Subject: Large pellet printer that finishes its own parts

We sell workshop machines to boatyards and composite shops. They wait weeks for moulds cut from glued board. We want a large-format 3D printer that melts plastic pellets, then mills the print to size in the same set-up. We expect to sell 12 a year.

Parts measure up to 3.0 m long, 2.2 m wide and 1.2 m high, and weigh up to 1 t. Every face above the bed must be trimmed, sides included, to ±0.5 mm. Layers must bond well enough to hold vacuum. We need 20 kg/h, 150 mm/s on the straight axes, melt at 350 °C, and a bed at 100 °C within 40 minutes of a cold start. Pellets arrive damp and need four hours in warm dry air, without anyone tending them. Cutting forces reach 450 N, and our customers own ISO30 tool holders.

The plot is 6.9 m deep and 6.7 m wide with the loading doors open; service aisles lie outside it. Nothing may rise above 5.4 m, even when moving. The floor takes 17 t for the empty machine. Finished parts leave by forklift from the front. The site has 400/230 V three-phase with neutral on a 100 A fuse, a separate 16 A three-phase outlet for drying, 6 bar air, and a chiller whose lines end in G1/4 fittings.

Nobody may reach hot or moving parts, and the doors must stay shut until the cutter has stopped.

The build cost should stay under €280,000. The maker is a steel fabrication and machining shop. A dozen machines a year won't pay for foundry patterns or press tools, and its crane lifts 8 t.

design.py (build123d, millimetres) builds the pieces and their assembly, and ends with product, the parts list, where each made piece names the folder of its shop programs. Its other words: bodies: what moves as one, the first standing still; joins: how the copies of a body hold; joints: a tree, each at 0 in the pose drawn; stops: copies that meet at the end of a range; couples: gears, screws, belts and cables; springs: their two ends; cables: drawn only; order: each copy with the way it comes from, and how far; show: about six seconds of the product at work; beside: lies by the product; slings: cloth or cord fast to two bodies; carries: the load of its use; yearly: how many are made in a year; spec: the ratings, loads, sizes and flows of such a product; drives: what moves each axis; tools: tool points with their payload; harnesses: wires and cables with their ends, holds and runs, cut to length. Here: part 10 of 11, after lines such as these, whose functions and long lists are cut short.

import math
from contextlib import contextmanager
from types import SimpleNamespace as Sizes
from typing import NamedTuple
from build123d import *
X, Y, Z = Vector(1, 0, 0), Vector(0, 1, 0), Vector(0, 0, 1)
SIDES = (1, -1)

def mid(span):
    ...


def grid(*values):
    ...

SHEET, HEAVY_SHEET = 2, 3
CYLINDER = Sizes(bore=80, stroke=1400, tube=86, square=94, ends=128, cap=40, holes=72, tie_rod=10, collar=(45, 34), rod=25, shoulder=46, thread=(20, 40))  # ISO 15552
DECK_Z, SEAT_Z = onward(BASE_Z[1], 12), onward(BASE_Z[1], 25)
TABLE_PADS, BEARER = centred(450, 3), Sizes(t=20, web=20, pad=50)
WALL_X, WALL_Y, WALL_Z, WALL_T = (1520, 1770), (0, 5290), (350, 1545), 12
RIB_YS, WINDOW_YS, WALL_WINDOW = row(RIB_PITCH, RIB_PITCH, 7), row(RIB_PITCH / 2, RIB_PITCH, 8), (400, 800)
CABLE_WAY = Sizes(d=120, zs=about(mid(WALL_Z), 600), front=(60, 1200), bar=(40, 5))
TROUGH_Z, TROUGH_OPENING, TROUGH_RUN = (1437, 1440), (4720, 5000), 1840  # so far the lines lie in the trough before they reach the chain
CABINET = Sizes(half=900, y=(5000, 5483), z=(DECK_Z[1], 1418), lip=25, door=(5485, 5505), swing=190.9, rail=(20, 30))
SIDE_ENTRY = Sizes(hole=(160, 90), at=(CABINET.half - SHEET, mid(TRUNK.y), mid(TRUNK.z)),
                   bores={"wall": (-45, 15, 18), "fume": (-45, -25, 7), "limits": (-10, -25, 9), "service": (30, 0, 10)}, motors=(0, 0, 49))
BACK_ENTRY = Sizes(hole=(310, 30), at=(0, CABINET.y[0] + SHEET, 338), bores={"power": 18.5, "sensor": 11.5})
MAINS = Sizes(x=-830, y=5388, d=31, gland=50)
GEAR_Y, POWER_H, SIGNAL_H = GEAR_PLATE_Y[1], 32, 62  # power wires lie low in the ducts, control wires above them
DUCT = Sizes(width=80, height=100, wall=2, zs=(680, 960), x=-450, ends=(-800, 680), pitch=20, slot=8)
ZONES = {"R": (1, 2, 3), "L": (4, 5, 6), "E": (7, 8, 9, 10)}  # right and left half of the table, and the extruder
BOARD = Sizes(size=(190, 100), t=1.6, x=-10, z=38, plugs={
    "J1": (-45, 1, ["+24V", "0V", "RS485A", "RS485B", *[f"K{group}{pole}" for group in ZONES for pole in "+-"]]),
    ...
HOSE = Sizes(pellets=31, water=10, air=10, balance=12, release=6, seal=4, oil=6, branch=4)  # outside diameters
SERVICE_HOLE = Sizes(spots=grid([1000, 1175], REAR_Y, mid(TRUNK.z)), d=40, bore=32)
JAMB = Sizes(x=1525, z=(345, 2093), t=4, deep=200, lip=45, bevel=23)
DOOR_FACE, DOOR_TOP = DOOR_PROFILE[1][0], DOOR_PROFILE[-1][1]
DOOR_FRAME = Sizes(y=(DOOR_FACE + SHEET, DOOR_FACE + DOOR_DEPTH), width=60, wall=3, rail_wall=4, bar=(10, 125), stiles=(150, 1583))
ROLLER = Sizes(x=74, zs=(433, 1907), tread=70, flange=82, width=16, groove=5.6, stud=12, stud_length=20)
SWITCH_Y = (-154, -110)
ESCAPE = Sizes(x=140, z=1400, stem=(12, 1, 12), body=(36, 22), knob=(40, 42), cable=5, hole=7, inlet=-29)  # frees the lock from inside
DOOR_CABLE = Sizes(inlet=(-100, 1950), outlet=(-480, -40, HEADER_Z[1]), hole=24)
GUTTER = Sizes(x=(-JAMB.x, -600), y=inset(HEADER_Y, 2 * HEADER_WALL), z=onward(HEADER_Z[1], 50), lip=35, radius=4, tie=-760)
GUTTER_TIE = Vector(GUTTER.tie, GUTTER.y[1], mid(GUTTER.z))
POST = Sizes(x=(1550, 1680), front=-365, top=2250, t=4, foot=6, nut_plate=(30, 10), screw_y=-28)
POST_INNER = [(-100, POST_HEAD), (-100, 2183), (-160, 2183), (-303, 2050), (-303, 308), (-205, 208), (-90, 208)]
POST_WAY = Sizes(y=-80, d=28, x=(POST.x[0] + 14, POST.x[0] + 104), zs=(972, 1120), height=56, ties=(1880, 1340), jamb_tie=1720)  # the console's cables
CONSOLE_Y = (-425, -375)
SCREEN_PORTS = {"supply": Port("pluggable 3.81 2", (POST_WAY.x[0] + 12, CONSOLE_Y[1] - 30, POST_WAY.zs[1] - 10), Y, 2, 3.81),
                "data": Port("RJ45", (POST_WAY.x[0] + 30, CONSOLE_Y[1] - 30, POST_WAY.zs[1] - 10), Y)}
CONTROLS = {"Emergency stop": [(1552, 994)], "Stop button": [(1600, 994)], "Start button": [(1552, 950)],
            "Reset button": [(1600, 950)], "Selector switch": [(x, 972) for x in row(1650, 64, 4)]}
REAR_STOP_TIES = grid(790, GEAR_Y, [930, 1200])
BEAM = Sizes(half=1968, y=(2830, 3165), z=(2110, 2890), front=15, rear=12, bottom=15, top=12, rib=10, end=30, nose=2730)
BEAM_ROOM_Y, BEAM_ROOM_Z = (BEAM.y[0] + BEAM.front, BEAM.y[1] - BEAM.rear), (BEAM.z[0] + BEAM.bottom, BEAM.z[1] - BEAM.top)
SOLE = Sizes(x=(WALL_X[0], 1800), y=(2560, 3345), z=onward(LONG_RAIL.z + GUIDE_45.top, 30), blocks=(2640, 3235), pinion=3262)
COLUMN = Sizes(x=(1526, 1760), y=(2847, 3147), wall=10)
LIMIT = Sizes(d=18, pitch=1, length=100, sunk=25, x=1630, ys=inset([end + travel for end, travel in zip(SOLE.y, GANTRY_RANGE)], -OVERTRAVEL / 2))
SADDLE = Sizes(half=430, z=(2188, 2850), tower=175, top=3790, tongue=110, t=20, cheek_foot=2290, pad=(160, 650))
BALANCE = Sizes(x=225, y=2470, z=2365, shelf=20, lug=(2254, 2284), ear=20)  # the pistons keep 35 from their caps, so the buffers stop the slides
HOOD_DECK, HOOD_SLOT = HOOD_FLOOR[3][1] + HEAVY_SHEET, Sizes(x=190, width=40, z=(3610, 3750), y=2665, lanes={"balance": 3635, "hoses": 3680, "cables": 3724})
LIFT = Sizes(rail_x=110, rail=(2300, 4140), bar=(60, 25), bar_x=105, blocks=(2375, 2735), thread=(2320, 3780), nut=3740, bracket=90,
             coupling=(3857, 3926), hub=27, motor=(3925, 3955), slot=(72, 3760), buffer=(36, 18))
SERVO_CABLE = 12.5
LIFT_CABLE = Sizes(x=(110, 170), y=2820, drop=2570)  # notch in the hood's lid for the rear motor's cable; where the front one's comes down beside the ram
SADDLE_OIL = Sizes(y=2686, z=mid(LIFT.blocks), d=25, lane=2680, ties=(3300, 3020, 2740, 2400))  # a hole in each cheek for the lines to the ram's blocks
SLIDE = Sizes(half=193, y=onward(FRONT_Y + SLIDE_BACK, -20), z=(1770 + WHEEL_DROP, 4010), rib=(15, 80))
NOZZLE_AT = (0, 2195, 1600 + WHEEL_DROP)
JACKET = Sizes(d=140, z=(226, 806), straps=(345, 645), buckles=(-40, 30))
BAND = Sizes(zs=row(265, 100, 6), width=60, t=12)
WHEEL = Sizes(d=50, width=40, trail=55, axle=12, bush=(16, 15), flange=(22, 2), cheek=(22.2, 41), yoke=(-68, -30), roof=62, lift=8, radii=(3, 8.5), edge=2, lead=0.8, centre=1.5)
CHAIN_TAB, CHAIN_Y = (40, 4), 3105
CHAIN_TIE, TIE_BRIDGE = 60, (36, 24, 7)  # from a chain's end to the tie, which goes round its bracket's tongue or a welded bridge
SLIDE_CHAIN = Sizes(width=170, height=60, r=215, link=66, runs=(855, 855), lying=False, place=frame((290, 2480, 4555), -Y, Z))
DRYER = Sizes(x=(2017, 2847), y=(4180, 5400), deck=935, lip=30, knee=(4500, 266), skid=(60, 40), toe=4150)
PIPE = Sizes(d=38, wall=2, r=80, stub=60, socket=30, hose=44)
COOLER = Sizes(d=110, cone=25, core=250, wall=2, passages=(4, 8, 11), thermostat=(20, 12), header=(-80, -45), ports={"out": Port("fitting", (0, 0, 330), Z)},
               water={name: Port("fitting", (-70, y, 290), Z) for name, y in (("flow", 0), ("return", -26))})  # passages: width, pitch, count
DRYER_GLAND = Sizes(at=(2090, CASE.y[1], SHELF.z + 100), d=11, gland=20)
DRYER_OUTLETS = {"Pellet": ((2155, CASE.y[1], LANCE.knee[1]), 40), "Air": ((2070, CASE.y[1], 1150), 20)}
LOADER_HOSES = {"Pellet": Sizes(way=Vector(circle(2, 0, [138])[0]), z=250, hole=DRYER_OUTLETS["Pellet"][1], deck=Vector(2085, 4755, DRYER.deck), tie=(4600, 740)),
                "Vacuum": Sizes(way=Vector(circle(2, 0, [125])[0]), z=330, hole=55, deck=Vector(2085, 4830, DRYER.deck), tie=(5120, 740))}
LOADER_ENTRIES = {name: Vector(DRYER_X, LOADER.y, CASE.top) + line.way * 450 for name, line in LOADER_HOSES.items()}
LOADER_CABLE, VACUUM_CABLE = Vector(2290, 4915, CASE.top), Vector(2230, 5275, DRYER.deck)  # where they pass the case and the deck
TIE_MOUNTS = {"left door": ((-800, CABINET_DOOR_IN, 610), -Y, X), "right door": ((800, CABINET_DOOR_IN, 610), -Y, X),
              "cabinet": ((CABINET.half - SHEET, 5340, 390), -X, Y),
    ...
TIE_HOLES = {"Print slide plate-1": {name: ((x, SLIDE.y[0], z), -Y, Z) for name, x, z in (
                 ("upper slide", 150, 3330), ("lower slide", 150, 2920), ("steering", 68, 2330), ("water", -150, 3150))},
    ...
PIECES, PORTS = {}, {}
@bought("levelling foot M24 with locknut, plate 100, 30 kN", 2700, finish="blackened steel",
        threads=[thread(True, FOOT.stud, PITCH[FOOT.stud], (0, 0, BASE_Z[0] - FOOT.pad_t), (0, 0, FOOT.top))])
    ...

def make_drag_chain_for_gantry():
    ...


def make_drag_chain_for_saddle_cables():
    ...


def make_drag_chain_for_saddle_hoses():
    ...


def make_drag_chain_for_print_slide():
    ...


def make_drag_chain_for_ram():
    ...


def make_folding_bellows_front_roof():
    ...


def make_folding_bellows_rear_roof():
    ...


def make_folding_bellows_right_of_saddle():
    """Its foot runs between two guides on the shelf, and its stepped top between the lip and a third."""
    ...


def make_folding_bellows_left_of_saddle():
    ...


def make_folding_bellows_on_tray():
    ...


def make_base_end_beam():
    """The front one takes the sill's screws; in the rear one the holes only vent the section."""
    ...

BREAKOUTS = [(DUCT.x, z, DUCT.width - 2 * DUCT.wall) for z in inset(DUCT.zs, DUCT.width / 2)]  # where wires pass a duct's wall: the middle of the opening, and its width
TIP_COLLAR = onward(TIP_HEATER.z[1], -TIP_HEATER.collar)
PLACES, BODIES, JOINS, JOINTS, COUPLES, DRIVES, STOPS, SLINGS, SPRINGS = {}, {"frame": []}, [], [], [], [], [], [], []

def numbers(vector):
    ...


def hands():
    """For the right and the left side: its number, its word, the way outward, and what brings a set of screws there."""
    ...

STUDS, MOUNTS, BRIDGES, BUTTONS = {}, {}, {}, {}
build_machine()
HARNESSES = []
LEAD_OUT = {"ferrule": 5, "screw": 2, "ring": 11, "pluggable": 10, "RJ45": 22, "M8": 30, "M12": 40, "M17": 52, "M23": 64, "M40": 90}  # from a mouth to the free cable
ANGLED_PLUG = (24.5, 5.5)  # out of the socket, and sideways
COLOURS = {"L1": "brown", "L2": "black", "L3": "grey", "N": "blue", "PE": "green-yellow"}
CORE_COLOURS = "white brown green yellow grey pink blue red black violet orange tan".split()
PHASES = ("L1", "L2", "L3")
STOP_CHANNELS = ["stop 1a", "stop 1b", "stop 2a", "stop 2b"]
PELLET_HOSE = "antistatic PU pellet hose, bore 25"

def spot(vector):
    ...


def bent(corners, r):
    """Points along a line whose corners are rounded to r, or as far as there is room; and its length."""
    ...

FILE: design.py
class Harness:
    """Ends and holds are known by their keys. A net takes the next free pin of an end when it first comes there."""

    def __init__(self, name, after):
        self.ends, self.holds, self.runs, self.wires, self.cables = {}, {}, [], [], []
        self.name, self.after, self.at, self.out, self.nets, self.ways = name, after, {}, {}, {}, []
        HARNESSES.append(self)

    def enter(self, key, by, at, out, entry, nets=()):
        self.ends[key], self.at[key], self.out[key] = entry, Vector(at) + out * LEAD_OUT.get(by.split()[0], 0), out
        self.nets.setdefault(key, list(nets))
        return key

    def end(self, copy, name, **more):
        piece, number = copy.rsplit("-", 1)
        port, plane = PORTS[piece][name], Plane(PLACES[piece][int(number) - 1])
        at, out, along = plane.from_local_coords(port.at), *[plane.from_local_coords(way) - plane.origin for way in (port.out, port.row)]
        entry = {"on": copy, "by": port.by, "at": spot(at), "out": numbers(out), **more}
        if port.by not in ("lead", "fitting"):
            entry.update(row=numbers(along), **({"pitch": port.pitch} if port.by in ("ferrule", "screw") else {}))
        if port.by.startswith("pluggable"):  # the cores are screwed into the plug once the cable is drawn in
            entry.update(fitted_in_place=True)
        return self.enter(f"{copy} {name}", port.by, at, out, entry)

    def angled(self, copy, name, way):
        """An M8 plug whose cable leaves sideways."""
        key = self.end(copy, name, exit=numbers(way))
        self.at[key], self.out[key] = Vector(self.ends[key]["at"]) + self.out[key] * ANGLED_PLUG[0] + way * ANGLED_PLUG[1], way
        return key

    def plug(self, ref):
        (x, side, nets), plane = BOARD.plugs[ref], Plane(PLACES["Heater board"][0])
        at = plane.from_local_coords((x, side * BOARD.size[1] / 2, BOARD.t + 3.6))
        entry = {"board": "Heater board-1", "ref": ref, "out": numbers(plane.y_dir * side), "keyed": "coding pins", "fitted_in_place": True}
        return self.enter(ref, "pluggable", at, plane.y_dir * side, entry, nets)

    def loose(self, by, at, out):
        """An end on no piece: where a jacket is stripped, or where the cable goes on outside the machine."""
        return self.enter(by, by, at, out, {"by": by, "at": spot(at), "along" if by == "strip" else "out": numbers(out)})

    def hold(self, at, along, **how):
        key = f"hold {len(self.holds) + 1}"
        self.holds[key], self.at[key] = {**how, "at": spot(at), "along": numbers(along)}, Vector(at)
        return key

    def tied(self, name, d, **more):
        """On a mount, or in two holes of a plate, where the tie is threaded while both faces lie open."""
        plate = next((copy for copy, ties in TIE_HOLES.items() if name in ties), None)
        at, way, along = (TIE_HOLES[plate] if plate else TIE_MOUNTS)[name]
        off, how = (0.3, {"tie": plate, "after": plate}) if plate else (6.3, {"tie": MOUNTS[name], **more})
        return self.hold(Vector(at) + way * (off + d / 2), along, **how)

    def on_cylinder(self, side, z, d, outer=0):
        """A tie round a tie rod of a balance cylinder: behind the inner rear one, or beside the outer front (-1) or rear (1) one."""
        rod, off = CYLINDER.holes / 2, (CYLINDER.tie_rod + d) / 2 + 0.3
        x, y = (rod + off, outer * rod) if outer else (-rod, rod + off)
        cylinder = f"Balance cylinder-{SIDES.index(side) + 1}"
        return self.hold((side * (BALANCE.x + x), BALANCE.y + y, z), Z, tie=cylinder, after=cylinder)

    def through_chain(self, name, copy, d):
        """A run in a chain, tied on its bridge and on the bracket of its other end. Gives the holds at the fixed and at the moving end."""
        bridge, chain, place, bracket, back = BRIDGES[name]
        ends = ((bridge, place), (copy, bracket))[::1 if chain.lying else -1]
        keys = [self.hold((at * Pos(0, 0, TIE_BRIDGE[2] + d / 2)).position, Plane(at).x_dir, tie=on, after=on) for on, at in ends]
        r = chain.r + (chain.height - d) / 2 - TIE_BRIDGE[2]
        self.runs.append({"via": [keys[0], round(back + sum(chain.runs) + 2 * CHAIN_TIE + math.pi * r), keys[1]], "chain": True})
        return keys

    def ahead(self, key, by):
        return self.at[key] + self.out[key] * by

    def level(self, key, z):
        return Vector(self.at[key].X, self.at[key].Y, z)

    def pin(self, key, net):
        """Rows of terminals and the earth bar give each wire a clamp of its own."""
        nets = self.nets[key]
        if net not in nets or "terminals" in key or "Earth bar" in key:
            nets.append(net)
        return str(1 if key.endswith(" ring") else len(nets) - nets[::-1].index(net))

    def wire(self, nets, size, amps, *keys, kind=""):
        """Single wires from each of these ends to the next."""
        for a, b in zip(keys, keys[1:]):
            for net in nets:
                colour = COLOURS.get(net.split()[-1], "dark blue")
                self.wires.append([net, f"{a}.{self.pin(a, net)}", f"{b}.{self.pin(b, net)}", f"{size} mm2 {colour} {kind}".strip(), amps * (not net.endswith("PE"))])

    def cable(self, kind, d, amps, nets, a, b, loaded=None):
        """loaded: in a hybrid cable so many cores carry the current; those after the earth core are thin."""
        cores = [[net, self.pin(a, net), self.pin(b, net), COLOURS.get(net.split()[-1], colour), amps * (net != "PE")] for net, colour in zip(nets, CORE_COLOURS)]
        for core in cores[loaded + 1:] if loaded else ():
            core[3:] = f"{core[3]} 0.34 mm2", 0.8 * ("brake" in core[0])
        self.cables.append({"kind": kind, "d": d, "from": a, "to": b, **({"cores": cores} if cores else {})})

    def where(self, stop):
        return self.at[stop] if isinstance(stop, str) else Vector(stop)

    def lay(self, r, trunk, *branches, cover=None, **how):
        """Each way is a list of ends, holds and corners, which are rounded to r. cover: of the trunk."""
        self.ways.append((r, trunk, {**how, "cover": cover} if cover else how))
        self.branch(r, *branches, **how)

    def branch(self, r, *branches, **how):
        """A branch ends at a hold, or at a point of an earlier way, where it breaks out."""
        for *branch, point in branches:
            key = point if isinstance(point, str) else next((key for key in self.holds if (self.at[key] - point).length < 22), None)
            if not key:
                spans = [(way, k, self.where(way[k - 1]), self.where(way[k])) for _, way, _ in self.ways for k in range(1, len(way))]
                way, k, a, b = min(spans, key=lambda s: (s[2] - point).length + (s[3] - point).length - (s[3] - s[2]).length)
                way.insert(k, key := self.hold(point, (b - a).normalized()))
            self.ways.append((r, [*branch, key], how))

    def cut(self):
        """Gives each run, from one end or hold to the next, its length."""
        def runs(r, way, inside=None, slack=None, **how):
            """inside: finds the duct that a run lies in; slack: what is added to the run that ends at a hold."""
            stops = [k for k, stop in enumerate(way) if isinstance(stop, str)]
            for first, last in zip(stops, stops[1:]):
                corners = [self.where(stop) for stop in way[first:last + 1]]
                points, length = bent(corners, r)
                run = {"via": [way[first], math.ceil(1.005 * length) + (slack or {}).get(way[last], 0), *map(spot, points), way[last]], **how}
                if inside:  # single wires in the cabinet are bent by hand
                    run.update({"in": inside(corners)} if inside(corners) else {}, dressed=not {way[first], way[last]} & springy)
                yield run

        springy = {cable[end] for cable in self.cables for end in ("from", "to")}
        self.runs.extend(run for r, way, how in self.ways for run in runs(r, way, **how))
        return {word: getattr(self, word) for word in ("name", "after", "ends", "holds", "runs", "wires", "cables")}

    def lay_in_ducts(self, height, r):
        """From the lower duct up the riser into the upper one, with a drop to each end."""
        def corner(key):
            at, out = self.at[key], self.out[key]
            return Vector(at.X, GEAR_Y + height, min((z for z in DUCT.zs if (z - at.Z) * out.Z > 0), key=lambda z: abs(z - at.Z)))

        def duct(corners):
            for name, z in zip(("Lower duct-1", "Upper duct-1"), DUCT.zs):
                if all(point.Z == z for point in corners):
                    return name

        lower, upper = ([[key, corner(key)] for key in sorted(self.ends, key=lambda key: self.at[key].X) if corner(key).Z == z] for z in DUCT.zs)
        for key, at in lower + upper:
            BREAKOUTS.append((at.X, at.Z - round(self.out[key].Z) * DUCT.width / 2, 44))
        riser = grid(DUCT.x, GEAR_Y + height, DUCT.zs)
        if lower[0][1].X < DUCT.x:
            lower[0].append(Vector(riser[0]) + X * DUCT.width)
        self.lay(r, [*lower.pop(), *riser, *reversed(upper.pop())], *lower, *upper, inside=duct)


def three(name, *more):
    return [f"{name} {pole}" for pole in (*PHASES, *more)]


def numbered(piece):
    return [f"{piece}-{k + 1}" for k in range(len(PLACES[piece]))]


ON_BENCH, WIRED = "Spindle inverter-1", "Main switch-1"  # the mounting plate is wired before it goes into the cabinet
AXIS_DRIVES = ["Spindle inverter-1", *reversed(numbered("Servo drive"))]


def wire_mains():
    h = Harness("Mains", WIRED)
    site, strip_at = h.loose("open", (MAINS.x, MAINS.y, 120), Z), h.loose("strip", (MAINS.x, MAINS.y, 380), Z)
    switch, earth = h.end("Main switch-1", "line"), h.end("Earth bar-1", "mains")
    h.cable("5x35 rubber mains cable", 30.6, 70, three("mains", "N") + ["PE"], site, strip_at)
    h.wire(three("mains", "N"), 35, 70, strip_at, switch)
    h.wire(["PE"], 35, 0, strip_at, earth)
    h.lay(100, [site, h.hold((MAINS.x, MAINS.y, CABINET.z[0] - 20), Z, by="Mains gland-1"), strip_at])
    h.lay(60, [strip_at, h.level(strip_at, 560), h.level(switch, 720), switch],
          [earth, h.level(earth, 430), (-790, 5200, 430), (MAINS.x, 5290, 500), h.level(strip_at, 500), h.level(strip_at, 420)], dressed=True)
    h = Harness("Busbar feed", WIRED)
    switch, bar, neutral = h.end("Main switch-1", "load"), h.end("Busbar-1", "line"), h.end("Neutral terminals-1", "line")
    h.wire(three("bar"), 35, 70, switch, bar)
    h.wire(["bar N"], 35, 10, switch, neutral)
    first, last, aside = (h.level(key, 1160) for key in (switch, bar, neutral))
    h.lay(70, [switch, first, last, bar], [neutral, aside, *[first + (last - first) * part for part in (0.6, 0.35)]], dressed=True, cover="ties")


def wire_power():
    h = Harness("Cabinet power", ON_BENCH)
    earth, (first, second, *heat) = h.end("Earth bar-1", "gear"), numbered("Contactor")
    drives = [h.end(copy, "line") for copy in AXIS_DRIVES]
    h.wire(three("F1"), 16, 30, h.end("Drive breaker-1", "load"), h.end(first, "line"))
    h.wire(three("K1"), 16, 30, h.end(first, "load"), h.end(second, "line"))
    h.wire(three("K2"), 16, 30, h.end(second, "load"), drives[0])
    h.wire(three("K2"), 10, 16, *drives)
    for key in drives:
        h.wire(["PE"], 10, 0, earth, key)
    for group, fuse, contactor, relay in zip(ZONES, [*numbered("Table breaker"), "Extruder breaker-1"], heat, numbered("Heater switch")):
        size, amps = (2.5, 10) if group == "E" else (16, 26)
        h.wire(three(f"F{group}"), size, amps, h.end(fuse, "load"), h.end(contactor, "line"))
        h.wire(three(f"K{group}"), size, amps, h.end(contactor, "load"), h.end(relay, "line"))
        h.wire(["PE"], size, 0, earth, h.end(relay, "line"))
    neutral, fans, supply = h.end("Neutral terminals-1", "load"), h.end("Fan terminals-1", "gear"), h.end("Power supply-1", "line")
    h.wire(["bar N"], 2.5, 3, neutral, h.end("Heater switch-3", "line"))
    h.wire(["F5 L1"], 1.5, 3, h.end("Control breaker-1", "load"), fans, supply)
    h.wire(["bar N"], 1.5, 3, neutral, fans, supply)
    h.wire(["PE"], 2.5, 0, earth, fans, supply)
    h.lay_in_ducts(POWER_H, 35)


def wire_control():
    h = Harness("Cabinet control", ON_BENCH)
    fuses, safety, inputs = h.end("Fused terminals-1", "gear"), h.end("Safety relay-1", "gear"), h.end("Input module-1", "supply")
    controller, board, outputs = h.end("Motion controller-1", "supply"), h.plug("J1"), h.plug("J2")
    first, second, *heat = [h.end(copy, "coil") for copy in numbered("Contactor")]
    drives = [h.end(copy, "control") for copy in AXIS_DRIVES]
    h.wire(["24V supply", "0V"], 4, 12, h.end("Power supply-1", "load"), fuses)
    h.wire(["24V logic", "0V"], 0.75, 1, fuses, controller)
    h.wire(["+24V", "0V"], 0.75, 3, fuses, safety, inputs, board)
    h.wire(["24V drives", "0V"], 0.75, 3, fuses, *drives)
    h.wire(["STO 1", "STO 2"], 0.5, 0.1, safety, *drives)
    for k, coil in enumerate((first, second), 1):
        h.wire([f"K{k}+", f"K{k}-"], 0.75, 0.2, safety, coil)
    for k, ends in enumerate(((safety, first), (first, second), (second, safety)), 1):
        h.wire([f"mirror {k}"], 0.5, 0.01, *ends)
    h.wire(["safe", "cool"], 0.5, 0.01, safety, inputs)  # cool: bed, barrel and nozzle are under 45 C, so the door's lock may open
    for ends in ((controller, inputs), (inputs, board)):
        h.cable("2x0.25 screened twisted pair", 4.7, 0.05, ["RS485A", "RS485B"], *ends)
    for (group, zones), coil, relay in zip(ZONES.items(), heat, numbered("Heater switch")):
        h.wire([f"K{group}+", f"K{group}-"], 0.75, 0.2, board, coil)
        h.wire([f"K{group}+", *[f"HEAT{k}" for k in zones]], 0.5, 0.02, outputs, h.end(relay, "control"))
    h.lay_in_ducts(SIGNAL_H, 32)
    line = ["Motion controller-1", *AXIS_DRIVES]
    for k, units in enumerate(zip(line, line[1:]), 1):
        h = Harness(f"EtherCAT {k}", ON_BENCH)
        a, b = h.end(units[0], "bus out"), h.end(units[1], "bus in")
        h.cable("Cat6 patch cable", 6, 0, [], a, b)
        h.lay(45, [a, *[(h.at[key].X, h.at[b].Y + 70, h.at[key].Z) for key in (a, b)], b])


def door_loop(h, word, side, d):
    """The corners of a loop that crosses a cabinet door's hinge along it, and its tie on the door."""
    tie = h.tied(f"{word} door", d, after=f"@{word} cabinet door")
    x, (_, y, z) = side * (CABINET.half - 40), h.at[tie]
    return [(x, y - 45, z - 220), (x, y - 10, z), tie]


def wire_earth_and_fan():
    h, hung = Harness("Earth bonds", WIRED), "@left cabinet door"
    bar, cabinet, base, door = h.end("Earth bar-1", "bonds"), h.end(STUDS["cabinet"], "ring"), h.end(STUDS["base"], "ring"), h.end(STUDS["left door"], "ring", after=hung)
    for key, size in ((cabinet, 16), (base, 16), (door, 6)):
        h.wire(["PE"], size, 0, bar, key)
    fork, loop = h.level(bar, 440), door_loop(h, "left", -1, 4.8)
    h.lay(35, [bar, h.level(bar, 380), h.ahead(cabinet, 70), cabinet], [base, h.ahead(base, 10), h.ahead(base, 60) + Z * 25, h.level(bar, 400), fork],
          [door, h.level(door, h.at[loop[-1]].Z), *reversed(loop), (-740, 5440, 400), h.level(bar, 400), fork])
    h = Harness("Cabinet fan", "@right cabinet door")
    row_, fan, door = h.end("Fan terminals-1", "door"), h.end("Cabinet fan-1", "lead"), h.end(STUDS["right door"], "ring")
    h.cable("3x0.75 flexible cable", 6, 0.2, ["F5 L1", "bar N", "PE"], row_, fan)
    h.wire(["PE"], 4, 0, row_, door)
    tie, loop = h.tied("cabinet", 9), door_loop(h, "right", 1, 9)
    on_door = h.at[loop[-1]]
    h.lay(35, [row_, h.level(row_, h.at[tie].Z), h.level(row_, h.at[tie].Z) + Y * 220, h.at[tie] - Y * 60, tie, *loop, on_door - X * 110, h.ahead(fan, 40), fan],
          [door, h.level(door, on_door.Z), on_door - X * 60], slack={loop[-1]: 50})


def wire_table():
    y, low = BACK_ENTRY.at[1], DECK_Z[1] + BEARER.web / 2
    for k, word, _, _ in hands():
        zones = ZONES[word[0]]
        for name in BACK_ENTRY.bores:
            h = Harness(f"{word} table {name}", WIRED)
            source = h.end(f"Heater switch-{k + 1}", "load") if name == "power" else h.plug(f"J{k + 3}")
            mats = [h.end(f"Table heater-{zone}", name) for zone in zones]
            for n, (zone, mat) in enumerate(zip(zones, mats)):
                if name == "power":
                    h.cable("3x2.5 silicone cable", 8.5, 15, [f"zone {zone} {PHASES[n]}", f"zone {zone} {PHASES[n - 2]}", "PE"], source, mat)
                else:
                    h.cable("4x0.34 silicone cable, one pair type K", 5.2, 0.2, h.nets[source][4 * n:4 * n + 4], source, mat)
            x, entry = h.at[mats[0]].X, BACK_ENTRY.at[2]
            h.lay(40, [mats[0], h.level(mats[0], low), (x, y - 250, low), (x, y - 90, entry), h.hold((x, y, entry), Y, by="Heater entry plate-1"),
                       (x, h.at[source].Y, entry), h.ahead(source, 40), source],
                  *[[mat, h.level(mat, low), h.level(mat, low) + Y * 70] for mat in mats[1:]])


def through_wall(h, name, level, d, last, off=0):
    """From the cabinet's entry plate into the right wall, and forward through its ribs to y = last, with a tie behind each window."""
    x, (dy, dz, _), z = mid(WALL_X) + off, SIDE_ENTRY.bores[name], CABLE_WAY.zs[level] - CABLE_WAY.d / 2 + CABLE_WAY.bar[1] + d / 2 + 0.3
    entry = Vector(SIDE_ENTRY.at) + (0, dy, dz)
    turn = Vector(x, entry.Y - 45 * (not level), entry.Z)
    return [entry - X * 70, h.hold(entry, X, by="Right entry plate-1"), (WALL_X[0], entry.Y, entry.Z), turn, (x, turn.Y, z),
            *[h.hold((x, y + 1.5 * off, z), Y, tie=f"Cable bar-{level + 1}") for y in reversed(WINDOW_YS) if y >= last]]


def wire_limits():
    h = Harness("Gantry limits", WIRED)
    safety, front, rear = h.end("Safety relay-1", "limits"), h.end("Limit sensor-1", "lead"), h.end("Limit sensor-2", "lead")
    for k, key in enumerate((front, rear), 1):
        h.cable("3x0.34 cable", 4.6, 0.02, [f"24V limit {k}", f"0V limit {k}", f"limit {k}"], safety, key)
    wall, low = through_wall(h, "limits", 1, 4.6, LIMIT.ys[0], 13), h.level(safety, 370)
    x, _, z = h.at[wall[-1]]
    h.lay(35, [safety, low, (700, wall[0].Y, low.Z), *wall, (x, LIMIT.ys[0] + 100, z), h.ahead(front, 45) + Y * 100, h.ahead(front, 45), front],
          [rear, h.level(rear, z + 100), (x, wall[0].Y, z - 100), (x, wall[0].Y, z - 200)])


def wire_front():
    """Console, lamp, door switch and the stop button in the chamber."""
    h = Harness("Front", "Console pivot-2")
    inputs, safety, fuses = (h.end(f"{name}-1", "field") for name in ("Input module", "Safety relay", "Fused terminals"))
    controller, lamp, door = h.end("Motion controller-1", "screen", fitted_in_place=True), h.end("Signal lamp-1", "lead"), h.angled("Door switch-1", "socket", -X)
    supply, data = (h.end("Screen case-1", name, fitted_in_place=True) for name in SCREEN_PORTS)
    stop, *keys = [h.end(copy, "contacts", after=numbered("Ring nut")[-1]) for name in CONTROLS for copy in BUTTONS[name]]
    inside = h.end(*BUTTONS["inside"], "contacts")
    keypad = h.loose("strip", (POST_WAY.x[0] + 16, CONSOLE_Y[1], POST_WAY.zs[0]), Y)
    h.ends[keypad]["body"] = "console"
    h.cable("2x1.5 cable", 7, 2.5, ["24V screen", "0V"], fuses, supply)
    h.cable("Cat6 cable", 6, 0, [], controller, data)
    h.cable("4x0.25 cable", 4.6, 0.2, ["red", "amber", "green", "0V"], inputs, lamp)
    h.cable("5x0.25 flexible cable", 5, 0.3, ["24V guard", "0V", "door 1", "door 2", "lock"], safety, door)
    signals = ["stop", "start", "reset", "mode", "axis", "step", "unlock"]
    h.cable("4x0.25 flexible cable", 4.6, 0.02, STOP_CHANNELS, safety, keypad)
    h.cable("4x0.25 cable", 4.6, 0.02, [f"inside {net}" for net in STOP_CHANNELS], safety, inside)
    h.cable("8x0.25 flexible cable", 6.3, 0.05, ["24V keys", *signals], inputs, keypad)
    h.wire(STOP_CHANNELS, 0.25, 0.02, keypad, stop)
    h.wire(["24V keys"], 0.25, 0.05, keypad, *keys)
    for net, key in zip(signals, keys):
        h.wire([net], 0.25, 0.01, keypad, key)

    x, post, low, up, under = mid(WALL_X), mid(POST.x), 410, POST_WAY.y, h.at[safety].Y
    wall = through_wall(h, "wall", 1, 17.5, 0, -8)
    z, back = h.at[wall[-1]].Z, POST_INNER[3][0] - POST.t - 8
    jamb = h.hold((x, -JAMB.t - 10, POST_WAY.jamb_tie), Z, tie="Right jamb-1", after="Right jamb-1")
    down, ties = Vector(POST_WAY.x[1] - 8, back - 4, 0), [h.hold((post, back, level), Z, tie="Post back-1") for level in POST_WAY.ties]
    trunk = [safety, h.level(safety, low), (760, under, low), *wall, (x, up, z), h.at[jamb] - Z * 150, jamb, h.at[jamb] + Z * 110, (post, up, 1990),
             (post, up, 2215), (post, -185, 2215), (post, -334, 2066), h.at[ties[0]] + Z * 80, *ties,
             (post, back, 1260), down + Z * 1130, down + Z * POST_WAY.zs[0], h.ahead(keypad, 45), keypad]
    branches = [[key, h.level(key, low), (h.at[key].X + 70, under, low)] for key in (fuses, controller)]
    branches += [[inputs, h.ahead(inputs, 70), h.ahead(inputs, 70) + (100, 0, -95), branches[0][-1]],
                 [inside, h.ahead(inside, x - h.at[inside].X), h.at[jamb] - Z * 150, h.at[jamb] - Z * 80],
                 [lamp, h.ahead(lamp, 22), (post, up, 2200), (post, up, 2130)],
                 [data, h.ahead(data, 66), (post, back, 1250), ties[1]], [supply, h.ahead(supply, 74), (post, back, 1250), ties[1]]]
    (y, level), (hole, lane, top), on_door = DOOR_CABLE.inlet, DOOR_CABLE.outlet, h.tied("sliding door", 5)
    in_gutter = h.hold(GUTTER_TIE - Y * (SHEET + 2.8), X, tie="Cable gutter-1")
    loop = [(GUTTER.tie - 90, h.at[key].Y, h.at[key].Z) for key in (on_door, in_gutter)]  # it rolls along the gutter as the door slides
    branches.append([door, h.ahead(door, 20), h.at[on_door] + X * 22, on_door, *loop, in_gutter,
                     h.at[in_gutter] + X * 60, (hole, lane, top + 62), (hole, lane, level),
                     (JAMB.x - 100, y, level), (JAMB.x + 60, y, level), h.at[jamb] + Z * 110, h.at[jamb] + Z * 50])
    h.lay(50, trunk, *branches, cover="ties", slack={ties[1]: 10, on_door: 3})
    h.lay(8, *[[key, h.ahead(key, 14), h.ahead(keypad, -10), keypad] for key in (stop, *keys)], dressed=True)


def wire_rear_stop():
    h = Harness("Rear stop", WIRED)
    safety, stop = h.end("Safety relay-1", "rear", keyed="coding pins"), h.end(*BUTTONS["rear"], "contacts")
    h.cable("4x0.25 cable", 4.6, 0.02, [f"rear {net}" for net in STOP_CHANNELS], safety, stop)
    ties = [h.hold(Vector(at) + Y * 2.6, Z, tie="Cabinet mounting plate-1", after="Cabinet mounting plate-1") for at in REAR_STOP_TIES]
    (x, y, _), duct, (_, front, top) = h.at[ties[0]], h.level(safety, DUCT.zs[0]), h.at[stop]
    h.lay(35, [safety, duct, (x, duct.Y, duct.Z), h.at[ties[0]] - Z * 90, *ties, (x, y, top), (x, front, top), stop], slack={ties[0]: 10})


def wire_services():
    h = Harness("Fume fan", "Fume filter fan-1")
    row_, fan = h.end("Fan terminals-1", "fume"), h.end("Fume filter fan-1", "lead")
    h.cable("3x1 cable", 6.3, 0.6, ["F5 L1", "bar N", "PE"], row_, fan)
    wall, low = through_wall(h, "fume", 0, 6.3, h.at[fan].Y), h.level(row_, 380)
    rise = Vector(mid(WALL_X), h.at[fan].Y, 0)
    h.lay(40, [row_, low, low + X * 170, *wall, rise + Z * h.at[wall[-1]].Z, rise + Z * h.at[fan].Z, fan])
    h = Harness("Air and oil", WIRED)
    outputs, air, oil = h.end("Input module-1", "service"), h.end("Air unit-1", "valves"), h.end("Oil pump-1", "motor")
    h.cable("5x0.34 cable", 5.6, 0.3, ["24V air", "0V", "air on", "convey", "pressure"], outputs, air)
    h.cable("3x0.75 cable", 6, 1, ["oil on", "0V oil", "oil level"], outputs, oil)
    entry, hole = Vector(SIDE_ENTRY.at) + (0, *SIDE_ENTRY.bores["service"][:2]), Vector(SERVICE_HOLE.spots[0])
    foot = h.level(air, hole.Z)
    h.lay(35, [outputs, h.ahead(outputs, entry.Y - h.at[outputs].Y), (h.at[outputs].X + 150, entry.Y, 440), (entry.X - 200, entry.Y, 440), entry - X * 80,
               h.hold(entry, X, by="Right entry plate-1"), (hole.X, entry.Y, hole.Z), foot, air],
          [oil, h.level(oil, hole.Z + 200), foot + Z * 120, foot + Z * 70])


ZONE_LINES = [f"zone {k} {phase}" for k, phase in zip(ZONES["E"], 2 * PHASES)]
SADDLE_LIMITS = [f"limit {axis}{end}" for axis in "XWZ" for end in ("+-" if axis == "X" else "-+")]


def to_ram_chain(h, fixed_end, d, rod, low, lane):
    """From the fixed end of the ram's chain round to the left cylinder, up along it, and over the chain into the hood."""
    ties, over = [h.on_cylinder(-1, z, d, rod) for z in (2800, 3100, 3400)], h.tied((lane, -1), d)
    (x, _, high), y = h.at[over], BALANCE.y + 38 + 19 * rod
    return [fixed_end, h.level(fixed_end, low), h.level(ties[0], low), *ties, h.level(ties[2], high - 200), (x - 120, y, high - 110), (x - 120, y, high),
            (x, 2600, high), over, (x, 2920 - 25 * rod, high)]


def wire_motors():
    """From the drives through the left wall and chain into the beam, and on through the saddle's hood to both slides."""
    h = Harness("Motors and extruder", "Drag chain for gantry-2")
    outputs = [h.end(copy, f"motor {k}") for copy in numbered("Servo drive") for k in (3, 2, 1)]
    right, left, cross, ram, lift, screw, steering = (h.end(copy, "socket", keyed="labels")
                                                      for kind in ("Axis", "Lift", "Extruder", "Steering") for copy in numbered(f"{kind} motor"))
    c, spindle, a = (h.end("Head drive-1", name, keyed="coded inserts") for name in ("c", "spindle", "a"))
    inverter, relay, board = h.end("Spindle inverter-1", "motor"), h.end("Heater switch-3", "load"), h.plug("J5")
    bands, probes = (h.end("Extruder terminal box-1", name) for name in ("power", "probes"))
    axes = (("Y1", right, 4), ("Y2", left, 4), ("X", cross, 4), ("Z", ram, 4), ("W", lift, 4), ("E", screw, 7), ("B", steering, 2.5), ("C", c, 5), ("A", a, 5))
    for source, (axis, motor, amps) in zip(outputs, axes):
        size, d = (0.75, 10) if motor in (steering, c, a) else (1.5, SERVO_CABLE)
        nets = [f"{axis} {net}" for net in ("U", "V", "W", "data+", "data-", *["brake+", "brake-"] * (axis in "ZWCA"))]
        h.cable(f"8x{size} screened hybrid servo cable for chains", d, amps, [*nets[:3], "PE", *nets[3:]], source, motor, loaded=3)
    for net in ("S U", "S V", "S W", "PE"):
        h.cable("1x6 screened cable for chains", 7, 15, [net], inverter, spindle)
    h.cable("2x0.5 screened cable for chains", 5.5, 0.01, ["S warm+", "S warm-"], inverter, spindle)
    h.cable("7x1.5 chain cable", 10.5, 6.4, [*ZONE_LINES, "bar N", "PE"], relay, bands)
    h.cable("10x0.14 screened chain cable, four pairs type K", 8, 0.2, list(h.nets[board]), board, probes)
    inputs, valves = h.end("Input module-1", "saddle"), h.end("Valve island-1", "control")
    h.cable("12x0.25 chain cable", 7.5, 0.2, ["24V saddle", "0V saddle", *SADDLE_LIMITS, "pellet level", "balanced", "release", "purge"], inputs, valves)

    trough, gantry = h.through_chain("gantry", "Drag chain for gantry-2", 49)
    beam, hood = h.through_chain("saddle", "Drag chain for saddle cables-1", 45)
    tower, slide = h.through_chain("print slide", "Drag chain for print slide-1", 25)
    cheek, foot = h.through_chain("ram", "Drag chain for ram-1", 25)

    y, high, entry = h.at[inverter].Y, 940, Vector(-SIDE_ENTRY.at[0], *SIDE_ENTRY.at[1:])
    x, wall, rise, floor = h.at[trough].X, -mid(WALL_X), TROUGH_OPENING[1] - 100, h.at[trough].Z
    h.lay(110, [inverter, h.level(inverter, high), (-600, y, high), (-600, entry.Y, entry.Z), h.hold(entry, X, by="Left entry plate-1"), (wall, entry.Y, entry.Z),
                (wall, rise, entry.Z), (wall, rise, 850), (x, rise, 1150), (x, rise, floor), trough],
          *[[key, h.level(key, high), h.level(key, high) - X * 95] for key in outputs],
          [inputs, (h.at[inputs].X, y, h.at[inputs].Z), (h.at[inputs].X, y, high), (h.at[inputs].X - 95, y, high)],
          [relay, h.level(relay, 390), (-560, entry.Y, 390), entry + X * 200, entry + X * 130],
          [board, h.level(board, 410), (-250, h.at[board].Y, 410), (-380, h.at[relay].Y, 390), (-440, mid((h.at[relay].Y, entry.Y)), 390)], cover="ties")

    hole, lane, ribs = mid(BEAM.y) + 40, mid(BEAM_ROOM_Y), BEAM_ROOM_Z[0] + 135
    up, fork = Vector(x, hole, BEAM.z[0] + 70), Vector(-100, lane, ribs)

    def to_beam(motor, x, y=hole):
        return [motor, h.ahead(motor, 100), (x, h.at[motor].Y, h.at[motor].Z - 100), (x, y, BEAM.z[0] - 100)]

    h.lay(100, [gantry, (x, hole, h.at[gantry].Z), (x, hole, ribs + 40), (x + 400, lane, ribs), (110, lane, ribs), (110, CHAIN_Y, BEAM.z[1] - 200),
                (110, CHAIN_Y, h.at[beam].Z), beam],
          [*to_beam(left, x), up], [*to_beam(right, -x, hole + 56), (-x, hole + 56, ribs), (-x - 130, hole + 56, ribs), (-x - 400, lane - 15, ribs - 15), (200, lane - 15, ribs - 15), fork], cover="braid")

    chain_x, inside = SLIDE_CHAIN.place.position.X, Vector(100, CHAIN_Y, 3450)
    split_at, ties = inside - Z * 150, [h.tied((name, 1), SERVO_CABLE) for name in ("motor", "window")]
    beside_ram = h.tied(("cables", 1), SERVO_CABLE)
    flank, _, slot = h.at[beside_ram]
    h.lay(90, [hood, (inside.X, CHAIN_Y, h.at[hood].Z), inside, (chain_x - 20, 2900, 3500), (chain_x, h.at[tower].Y, 3500), tower],
          [cross, h.ahead(cross, 80), h.at[ties[0]] - Z * 80, ties[0], h.at[ties[0]] + Z * 100, h.at[ties[1]] - (0, 95, 150), h.at[ties[1]] - Y * 95, ties[1],
           h.at[ties[1]] + Y * 230, inside, split_at],
          [valves, h.level(valves, inside.Z), inside, split_at],
          [ram, (flank, h.at[ram].Y, h.at[ram].Z), (LIFT_CABLE.x[0], LIFT_CABLE.y - 20, 3640), inside + Z * 100, split_at],
          [lift, (flank, h.at[lift].Y, h.at[lift].Z), *grid(flank, LIFT_CABLE.drop, [LIFT.motor[0], slot]), beside_ram, h.at[beside_ram] + Y * 180,
           inside + Z * 100, split_at], cover="ties")
    h.branch(90, [*to_ram_chain(h, cheek, 25, -1, 2590, "cables"), inside, split_at], cover="ties")
    h.lay(60, [foot, h.at[foot] - Z * 80, spindle], *[[key, h.ahead(key, 20), h.at[foot] - Z * 75, h.at[foot] - Z * 55] for key in (c, a)])

    upper, lower, last = h.tied("upper slide", 20), h.tied("lower slide", 20), h.tied("steering", 10)
    inward, below = Vector(SLIDE.half, h.at[slide].Y, 3520), h.at[lower] - Z * 40
    h.lay(80, [slide, h.level(slide, 3590), (h.at[upper].X, h.at[slide].Y, 3490), h.at[upper] + Z * 50, upper, lower, below - Z * 20, h.ahead(bands, 30), bands],
          [screw, h.level(screw, 3440), inward], [probes, h.ahead(probes, 30), below - Z * 20, below],
          [steering, h.level(steering, 2100), h.level(last, 2250), last, h.level(last, 2370), *grid(86, h.at[last].Y - 4, [2450, 2740]), below - Z * 40, below])


def oil_lines(h, source, copies_):
    """A tube from a distributor to each of these blocks and nozzles. It is pushed in before the slide closes over its fitting."""
    keys = [h.end(copy, "oil", after=copy) for copy in copies_]
    for key in keys:
        h.cable("PA hose 4 for oil", HOSE.branch, 0, [], source, key)
    return keys


def over_sole(h, k, source):
    """The ways from the two blocks and the nozzle of one side of the gantry round its column."""
    x, z = SIDES[k] * h.at[source].X, SOLE.z[1] + 40
    keys = oil_lines(h, source, [f"Flange block-{4 - 2 * k}", f"Flange block-{3 - 2 * k}", f"Rack oiler-{k + 1}"])
    return [[key, h.level(key, z), (x, y, z), (x, mid(COLUMN.y), z), Vector(x, mid(COLUMN.y), z + 40)]
            for key, y in zip(keys, (COLUMN.y[0] - 30, COLUMN.y[1] + 70, h.at[keys[2]].Y))]


def pipe_gantry():
    h = Harness("Oil for the right side of the gantry", "Strip brush-2")
    source = h.end("Gantry oil distributor-1", "outlets")
    first, *others = over_sole(h, 0, source)
    h.lay(20, [*first[:-1], source], *others)


def pipe_heads():
    """Pellets, water, air and oil go through the right gantry chain and the beam into the hood, and on to the extruder and the milling head.
    The water cools the spindle first, and then the extruder's throat."""
    h = Harness("Hoses to both heads", "Drag chain for gantry-2")
    port, hopper = h.end("Pellet port-1", "out"), h.end("Head hopper inlet-1", "in")
    throat_in, throat_out, flow, back = (h.end(copy, "hose") for copy in numbered("Water fitting")[:4])
    air, oil, head, sensor = h.end("Air unit-1", "gantry"), h.end("Oil pump-1", "oil"), h.end("Head drive-1", "hoses"), h.end("Level sensor-1", "lead")
    supply, release, seal, level = (h.end("Valve island-1", name) for name in ("air", "release", "seal", "level"))
    first, second = (h.end(f"{name} oil distributor-1", "feed") for name in ("Gantry", "Saddle"))
    h.cable(PELLET_HOSE, HOSE.pellets, 0, [], port, hopper)
    for medium, d, a, b in (("water", HOSE.water, flow, head), ("water", HOSE.water, head, throat_in), ("water", HOSE.water, throat_out, back),
                            ("air", HOSE.air, air, supply), ("air", HOSE.release, release, head), ("air", HOSE.seal, seal, head),
                            ("oil", HOSE.oil, oil, first), ("oil", HOSE.oil, first, second)):
        h.cable(f"PU hose {d} for {medium}", d, 0, [], a, b)
    h.cable("3x0.25 chain cable", 4, 0.02, ["24V level", "0V level", "pellet level"], level, sensor)

    trough, gantry = h.through_chain("gantry hoses", "Drag chain for gantry-1", 43)
    beam, hood = h.through_chain("saddle hoses", "Drag chain for saddle hoses-1", 43)
    tower, slide = h.through_chain("print slide hoses", "Drag chain for print slide-2", 41)
    cheek, foot = h.through_chain("ram hoses", "Drag chain for ram-1", 20)

    x, rise, hole = h.at[trough].X, TROUGH_OPENING[1] - 100, Vector(SERVICE_HOLE.spots[1])
    gather, drop, wall = Vector(x, rise, 1310), Vector(hole.X, h.at[oil].Y, hole.Z), WALL_X[1] - 60
    h.lay(130, [port, (x, rise, h.at[port].Z), (x, rise, h.at[trough].Z), trough], *[[key, (x, rise, h.at[key].Z), gather] for key in (flow, back)],
          [oil, h.ahead(oil, 60), drop + Z * 500, drop, hole - Y * 52, (wall, hole.Y - 52, hole.Z), (wall, rise, 650), (x, rise, 900), gather],
          [air, h.ahead(air, 45), drop + Z * 150, drop + Z * 100], cover="ties")

    lane, floor = mid(BEAM.y) + 36, BEAM_ROOM_Z[0] + 137
    left_front, *left_others = over_sole(h, 1, first)
    column, riser = h.at[first].X, x - 48
    h.lay(130, [gantry, (x, lane + 20, h.at[gantry].Z), (x, lane + 20, floor + 70), (x - 300, lane, floor + 70), (1090, lane, floor), (480, lane, floor),
                (-130, lane - 60, 2660), (-130, CHAIN_Y, h.at[beam].Z), beam], cover="ties")
    h.branch(130, [first, h.ahead(first, 50), (riser, lane, BEAM.z[0] - 50), (riser, lane, floor + 70), (x - 190, lane, floor + 70)], cover="ties")
    h.branch(20, [*left_front[:-1], (-column, mid(COLUMN.y), 1950), (-riser, lane + 25, BEAM.z[0] - 50), (-riser, lane + 25, floor + 10),
                  (-riser + 300, lane + 12, floor - 10), (300, lane + 12, floor - 10), (500, lane, floor), (650, lane, floor)], *left_others)

    bend, sweep = Vector(-170, CHAIN_Y, h.at[hood].Z), Vector(-150, 2880, 3420)
    fork, near = (bend + sweep) / 2, bend + (sweep - bend) * 0.2
    h.lay(130, [hood, bend, sweep, h.level(tower, 3470), tower], cover="ties")
    h.branch(60, *[[key, h.ahead(key, 65), h.ahead(key, 65) + Z * 130, near, fork] for key in (supply, second)],
             *[[key, h.level(key, 3240), near, fork] for key in (release, seal, level)])
    h.branch(60, [*to_ram_chain(h, cheek, 20, 1, 2635, "hoses"), (-120, 2920, 3420), fork], cover="ties")
    h.lay(50, [foot, h.at[foot] - Z * 45, h.ahead(head, 130), head], cover="ties")

    over, fork, tie = h.level(hopper, 3260), Vector(h.at[hopper].X, h.at[slide].Y, 3440), h.tied("water", 20)
    behind, twin = h.at[tie].Y + 2, h.level(tie, 2780)
    h.lay(130, [slide, h.level(slide, 3565), fork, over, hopper], cover="ties")
    h.branch(45, [throat_in, h.ahead(throat_in, 67), (-160, behind, h.at[throat_in].Z), (-160, behind, 2700), twin - Z * 30, tie, h.level(tie, 3250), (fork + over) / 2],
             [throat_out, h.ahead(throat_out, 45), (-138, behind, 2580), (-138, behind, 2700), twin], [sensor, h.level(sensor, over.Z), (fork + over) / 2])

def pipe_saddle():
    """Balance air, limit sensors and oil go from the hood down each side of the saddle: one bundle on the cylinder, and one on the cheek."""
    h = Harness("Lines on the saddle", "Air receiver-1")
    source, receiver, inputs = h.end("Saddle oil distributor-1", "outlets"), h.end("Air receiver-1", "out"), h.end("Valve island-1", "limits")
    cylinders = [h.end(copy, "air") for copy in numbered("Balance cylinder")]
    limits = [h.end(copy, "lead") for copy in numbered("Saddle limit sensor") + numbered("Slide limit sensor")]
    nozzle, *cross = oil_lines(h, source, ["Rack oiler-3", *numbered("Flange block")[4:]])
    blocks = oil_lines(h, source, numbered("Square block"))
    for key in cylinders:
        h.cable("PU hose 12 for air", HOSE.balance, 0, [], receiver, key)
    for key, net in zip(limits, SADDLE_LIMITS):
        h.cable("3x0.14 cable", 3, 0.02, [f"24V {net}", f"0V {net}", net], inputs, key)

    z, slot, window = SADDLE_OIL.z, HOOD_SLOT.lanes["balance"], 3400
    rise, wall = h.ahead(source, 55), Vector(60, 2810, 3330)
    gather, fork = (rise + Z * 110 + wall) / 2, wall + Z * 90
    h.lay(45, [source, rise, rise + Z * 110, wall, top := h.hold(fork, Z)], cover="ties")
    h.branch(45, [receiver, h.ahead(receiver, 70), (rise + Z * 110 + gather) / 2, gather], [inputs, h.level(inputs, 3200), gather - Z * 40, gather])
    for k, side in enumerate(SIDES):
        (low, high), ram, front, (lower, upper) = limits[2 + 2 * k:4 + 2 * k], blocks[2 - 2 * k:4 - 2 * k], blocks[6 - 2 * k:8 - 2 * k], cross[2 - 2 * k:4 - 2 * k]
        over, ahead = h.tied(("balance", side), 17), h.tied(("front", side), 8)
        on_rod = [h.on_cylinder(side, height, d) for height, d in ((3540, 17), (3170, 17), (2800, 17), (2580, 14))]
        on_cheek = [h.tied((height, side), d) for height, d in zip(SADDLE_OIL.ties, (11, 11, 9, 4))]
        near, far = side * (SADDLE.tower + 22), side * (BALANCE.x + CYLINDER.square / 2 + 10)
        past = 2615 if side > 0 else 2515  # over the saddle's motor, under the ram's lines
        h.branch(45, [cylinders[k], h.ahead(cylinders[k], 45), h.at[on_rod[3]] - Z * 45, *reversed(on_rod), h.level(on_rod[0], slot), over,
                      (h.at[over].X, wall.Y, slot), fork + Z * 80, top], cover="ties")
        h.branch(20, [lower, h.ahead(lower, 14), h.at[on_cheek[3]] - Z * 30, *reversed(on_cheek), h.level(on_cheek[0], window),
                      (h.at[on_cheek[0]].X, 2770, window), fork + (side * 45, -20, 50), fork + Z * 50, top], cover="ties")
        h.branch(20, [front[0], h.level(front[0], z), ahead, (near, h.at[ahead].Y, z), (far, h.at[ahead].Y, past), (far, 2555, past),
                      (h.at[on_rod[2]].X, 2545, 2670), h.level(on_rod[2], 2760), on_rod[2]], [front[1], h.level(front[1], z), ahead],
                 [ram[0], h.level(ram[0], z), (near, SADDLE_OIL.y + 4, z), (near, SADDLE_OIL.y, z + 35), h.level(on_cheek[2], z + 75)],
                 [ram[1], h.level(ram[1], z), (side * 140, SADDLE_OIL.y + 6, z)],
                 [upper, h.ahead(upper, 20), h.level(on_cheek[2], 2830), h.level(on_cheek[2], 2860)], [limits[k], h.ahead(limits[k], 15), on_cheek[2]],
                 *[[nozzle, h.ahead(nozzle, 20), h.level(on_cheek[2], z + 45), h.level(on_cheek[2], z + 75)]] * (side > 0))
        h.branch(20, [low, h.ahead(low, 75), on_rod[3]], [high, h.level(high, slot + 25), h.at[over] - Y * 60])
    h = Harness("Air for the receiver", "Air receiver-1")
    regulator, receiver = h.end("Valve island-1", "balance"), h.end("Air receiver-1", "in")
    h.cable("PU hose 12 for air", HOSE.balance, 0, [], regulator, receiver)
    h.lay(100, [regulator, h.ahead(regulator, 30), h.ahead(receiver, 30), receiver])


def wire_extruder():
    """The leads of heaters and probes go up the barrel's jacket to the terminal box. Two bands make a zone; the nozzle is the fourth."""
    axis, box = Vector(NOZZLE_AT), "Extruder terminal box-1"

    def beside(z, off=12, buckle=0):
        return axis + X.rotate(Axis.Z, JACKET.buckles[buckle]) * (JACKET.d / 2 + off) + Z * z

    def steel_ties(buckle, ds):
        return [h.hold(beside(z, 6.5 + d / 2, buckle), Z, tie="Barrel insulation-1") for z, d in zip(JACKET.straps, ds)]

    def heat(k, amps, heaters, thermocouple):
        zone = ZONES["E"][k]
        for heater in heaters:
            h.wire([ZONE_LINES[k], f"zone {zone} N", f"zone {zone} PE"], 0.75, amps, power, heater, kind="PTFE")
        h.cable("2x0.22 cable, type K, glass fibre", 2.4, 0.001, [f"TC{zone}+", f"TC{zone}-"], sensors, thermocouple)

    h = Harness("Barrel heaters", box)
    power, sensors = (h.end(box, name) for name in ("bands", "sensors"))
    bands, probes, cut_outs = ([h.end(copy, "lead") for copy in numbered(name)] for name in ("Barrel heater", "Thermocouple", "Barrel cutout"))
    for k, thermocouple in enumerate(reversed(probes)):
        heat(k, 3.2, bands[2 * k:2 * k + 2], thermocouple)
    line = ["+24V_OUT", *[f"CUT{zone}" for zone in ZONES["E"][:-1]], "KE+"]  # each zone's cut-out breaks it
    for k, cut_out in enumerate(cut_outs):
        h.cable("2x0.34 cable, glass fibre", 3, 0.2, line[k:k + 2], sensors, cut_out)
    top = h.ahead(power, 70)
    lowest, *others = [[key, h.ahead(key, 20), beside(z + 8), beside(z + 45)] for key, z in zip(reversed(bands), BAND.zs)]
    h.lay(20, [*lowest, *steel_ties(0, (4, 10)), beside(JACKET.z[1] + 30), top - Y * 60, top, power], cover="grey sleeve")
    h.branch(20, *others, *[[key, h.ahead(key, 22), beside(z + 50, 20), beside(z + 95)] for key in probes + cut_outs for z in [h.at[key].Z - axis.Z]],
             [sensors, h.level(sensors, top.Z), top - Y * 35])

    h = Harness("Nozzle heater", box)
    power = sensors = h.end(box, "nozzle", fitted_in_place=True)
    tip, cut_out = h.end("Nozzle heater-1", "lead"), h.end("Nozzle cutout-1", "lead")
    heat(3, 1.8, [tip], tip)
    h.cable("2x0.34 cable, glass fibre", 3, 0.2, line[-2:], sensors, cut_out)
    h.lay(20, [tip, beside(mid(TIP_COLLAR), 9, 1), *steel_ties(1, (6, 6)), beside(720, 9, 1), h.ahead(power, 50), power], cover="grey sleeve")
    h.branch(20, [cut_out, h.ahead(cut_out, 62), beside(JACKET.z[0] + 20, 20, 1) - Y * 15, beside(JACKET.z[0] + 70, 9, 1)])


def hose(name, after, start, finish, corners, kind="silicone air hose, bore 38", d=PIPE.hose, r=160):
    """corners: a function of the harness and its two ends."""
    h = Harness(f"Flexible hose for {name}", after)
    a, b = h.end(*start), h.end(*finish)
    h.cable(kind, d, 0, [], a, b)
    h.lay(r, [a, *corners(h, a, b), b])


def pipe_dryer():
    fitted, cooler, blower, rotor = "Tower pole-1", "Return air cooler-1", "Dryer blower-1", "Desiccant rotor-1"
    hose("return air", fitted, (cooler, "out"), ("Dryer filter-1", "in"), lambda *_: [])
    for name, fitting in zip(COOLER.water, numbered("Water fitting")[-2:]):
        hose(f"cooling water {name}", fitted, (cooler, name), (fitting, "hose"), lambda h, a, b: [h.level(a, h.at[b].Z)], "PU hose 10", HOSE.water, 60)
    hose("filtered air", fitted, ("Dryer filter-1", "out"), (blower, "in"), lambda h, a, b: [h.level(a, h.at[b].Z), h.ahead(b, 50)])
    hose("blown air", fitted, (blower, "out"), (rotor, "in"), lambda h, a, b: [h.ahead(a, 175), h.ahead(b, 175)])
    hose("dry air", fitted, (rotor, "out"), ("Air heater-1", "in"), lambda *_: [])
    hose("regeneration air", fitted, ("Dryer filter-2", "out"), (rotor, "fresh"), lambda h, a, b: [h.level(a, h.at[b].Z), h.ahead(b, 30)])
    outlet, inlet = (Vector(at) for at, _ in DRYER_OUTLETS.values())
    hose("pellets", "@dryer", ("Pellet venturi-1", "out"), ("Pellet port-1", "in"),
         lambda h, a, b: [h.ahead(a, 90), outlet - Y * 120, h.hold(outlet - Y, Y, by="Pellet hose grommet-1"), outlet + Y * 175, (h.at[b].X, outlet.Y + 175, outlet.Z)],
         PELLET_HOSE, HOSE.pellets)
    behind = DRYER.y[1] + 30
    hose("conveying air", "@dryer", ("Air unit-1", "conveyor"), ("Pellet venturi-1", "air"),
         lambda h, a, b: [h.level(a, 6), (DRYER.x[0] - 200, behind, 6), (inlet.X, behind, 6), (inlet.X, behind, inlet.Z),
                          h.hold(inlet - Y, Y, by="Air hose grommet-1"), inlet - Y * 300, h.ahead(b, 90)], "PU hose 10", HOSE.air, 50)


def pipe_loader():
    """Both hoses leave the loader to the rear, and go down through the case into the stand."""
    def through_case(h, start, name):
        top, deck = LOADER_ENTRIES[name], LOADER_HOSES[name].deck
        return [(top.X, top.Y, h.at[start].Z), h.hold(top - Z, Z, by=numbered(f"{name} hose grommet")[-1]), top - Z * 150, deck + Z * 350, deck - Z * 200]

    def along_stand(h, name, d, run):
        tie = h.tied(f"{name} hose", d)
        return [tie, h.at[tie] + Y * run]

    hose("pellets from the bin", "Suction lance-1", ("Vacuum loader-1", "Pellet"), ("Suction lance-1", "hose"),
         lambda h, a, b: [*through_case(h, a, "Pellet"), *along_stand(h, "Pellet", HOSE.pellets, -120), h.ahead(b, 120)], f"grey {PELLET_HOSE}", HOSE.pellets)
    hose("vacuum", "Tower pole-1", ("Vacuum loader-1", "Vacuum"), ("Dryer blower-2", "in"),
         lambda h, a, b: [*through_case(h, a, "Vacuum"), *along_stand(h, "Vacuum", PIPE.hose, 200), h.ahead(b, 220)], "grey PU suction hose, bore 38")


def wire_dryer():
    fitted, unit = "Tower pole-1", "Dryer power unit-1"
    h = Harness("Dryer mains", fitted)
    at = Vector(DRYER_GLAND.at)
    site, line = h.loose("open", (at.X + 20, at.Y + 90, 150), Z), h.end(unit, "mains")
    h.cable("5x2.5 rubber mains cable", DRYER_GLAND.d - 0.2, 13, three("dryer", "N") + ["PE"], site, line)
    h.lay(55, [line, h.hold(at + Y * 8, Y, by="Dryer gland-1"), at + Y * 90, site])
    h = Harness("Dryer earth", fitted)
    a, b = h.end(unit, "earth"), h.end(STUDS["dryer"], "ring")
    h.wire(["PE"], 4, 0, a, b)
    h.lay(20, [a, h.ahead(a, 25), h.ahead(b, 25), b])
    for name, load, kind, d, amps, more, corners in (
            ("blower", ("Dryer blower-1", "motor"), "4x1.5 cable", 8, 1, [], lambda h, a, b: [h.ahead(a, 70), h.ahead(a, 70) - Z * 137, h.ahead(b, 170)]),
            ("rotor", ("Desiccant rotor-1", "supply"), "5x1.5 cable", 8.8, 4, ["rotor N"], lambda h, a, b: [h.level(a, h.at[b].Z)]),
            ("heater", ("Air heater-1", "supply"), "8x1.5 silicone cable, one pair type K", 12, 6, ["air TC+", "air TC-", "cut-out a", "cut-out b"],
             lambda h, a, b: [h.level(a, h.at[b].Z), h.ahead(b, 60)])):
        h = Harness(f"Dryer {name}", fitted)
        a, b = h.end(unit, name), h.end(*load)
        h.cable(kind, d, amps, [*three(name), "PE", *more], a, b)
        h.lay(55, [a, *corners(h, a, b), b])
    h = Harness("Dryer vacuum blower", fitted)
    a, b, at = h.end(unit, "vacuum"), h.end("Dryer blower-2", "motor"), VACUUM_CABLE
    h.cable("4x1.5 rubber cable", DRYER_GLAND.d - 0.2, 1, [*three("vacuum"), "PE"], a, b)
    h.lay(55, [a, h.ahead(a, 100), at + Z * 300, h.hold(at + Z * 8, Z, by="Dryer gland-2"), at - Z * 180, h.ahead(b, 110) + Z * 150, h.ahead(b, 110), b])
    h = Harness("Dryer loader switch", fitted)
    a, b, at, tie = h.end(unit, "loader"), h.end("Vacuum loader-1", "switch"), LOADER_CABLE, h.tied("loader", 4)
    h.cable("2x0.25 cable", 3.8, 0.1, ["24V flap", "flap shut"], a, b)
    h.lay(30, [a, h.ahead(a, 110), at - Z * 100, (at.X, at.Y, h.at[tie].Z), tie, h.at[tie] - Y * 50, h.ahead(b, 60), b])
    h = Harness("Dryer signals", fitted)
    source, display, tower, tie = h.end(unit, "signal"), h.end("Dryer controller-1", "link"), h.end(fitted, "lead"), h.tied("dryer", 8)
    h.cable("4x0.25 twisted-pair cable", 4.6, 0.4, ["24V", "0V", "link A", "link B"], source, display)
    h.cable("4x0.25 cable", 4.6, 0.1, ["red", "green", "yellow", "0V tower"], source, tower)
    thermostat, turn = h.end("Return air cooler-1", "thermostat"), h.at[tie] + X * 250
    h.cable("2x0.25 cable", 3.8, 0.1, ["return air a", "return air b"], source, thermostat)
    h.lay(40, [source, h.level(source, turn.Z), tie, turn, turn + Z * (h.at[display].Z - turn.Z), h.ahead(display, h.at[display].X - turn.X), display],
          [tower, h.ahead(tower, 50), turn + (-80, 40, -30), h.at[tie] + X * 100, h.at[tie] + X * 60],
          [thermostat, h.ahead(thermostat, 100), turn - Z * 260, turn - Z * 200])


for wiring in (wire_mains, wire_power, wire_control, wire_earth_and_fan, wire_table, wire_limits, wire_front, wire_rear_stop, wire_services,
               pipe_gantry, wire_extruder, pipe_saddle, wire_motors, pipe_heads, pipe_dryer, pipe_loader, wire_dryer):
    wiring()


ESCAPE_CABLE = [((-ESCAPE.x, DOOR_FRAME.y[1] - ESCAPE.stem[2], ESCAPE.z), Z), *[((-ESCAPE.x, mid(DOOR_FRAME.y), z), Z) for z in (ESCAPE.z + 100, ROLLER.zs[1] + DOOR_FRAME.width)],
                ((ESCAPE.inlet, SWITCH_Y[0] - 40, DOOR_TOP - 70), Y), ((ESCAPE.inlet, mid(SWITCH_Y), DOOR_TOP), Z)]  # Bowden cable, up inside the stile


def rolled(length):
    """How far the pressure wheel turns on a bead of this length."""
    return round(math.degrees(length / (WHEEL.d / 2)))


def placed(name, part):
    return [place * part for place in PLACES[name]]


if __name__ == "__main__":
    assembly = Compound(children=[
        *placed("Folding bellows right of saddle", make_folding_bellows_right_of_saddle()),  # Folding bellows right of saddle
        *placed("Folding bellows left of saddle", make_folding_bellows_left_of_saddle()),  # Folding bellows left of saddle
        *placed("Folding bellows on tray", make_folding_bellows_on_tray()),  # Folding bellows on tray
        *placed("Folding bellows front roof", make_folding_bellows_front_roof()),  # Folding bellows front roof
        *placed("Folding bellows rear roof", make_folding_bellows_rear_roof()),  # Folding bellows rear roof
        *placed("Drag chain for saddle cables", make_drag_chain_for_saddle_cables()),  # Drag chain for saddle cables
        *placed("Drag chain for saddle hoses", make_drag_chain_for_saddle_hoses()),  # Drag chain for saddle hoses
        *placed("Drag chain for ram", make_drag_chain_for_ram()),  # Drag chain for ram
        *placed("Drag chain for print slide", make_drag_chain_for_print_slide()),  # Drag chain for print slide
        *placed("Drag chain for gantry", make_drag_chain_for_gantry()),  # Drag chain for gantry
        *placed("Base end beam", make_base_end_beam()),  # Base end beam
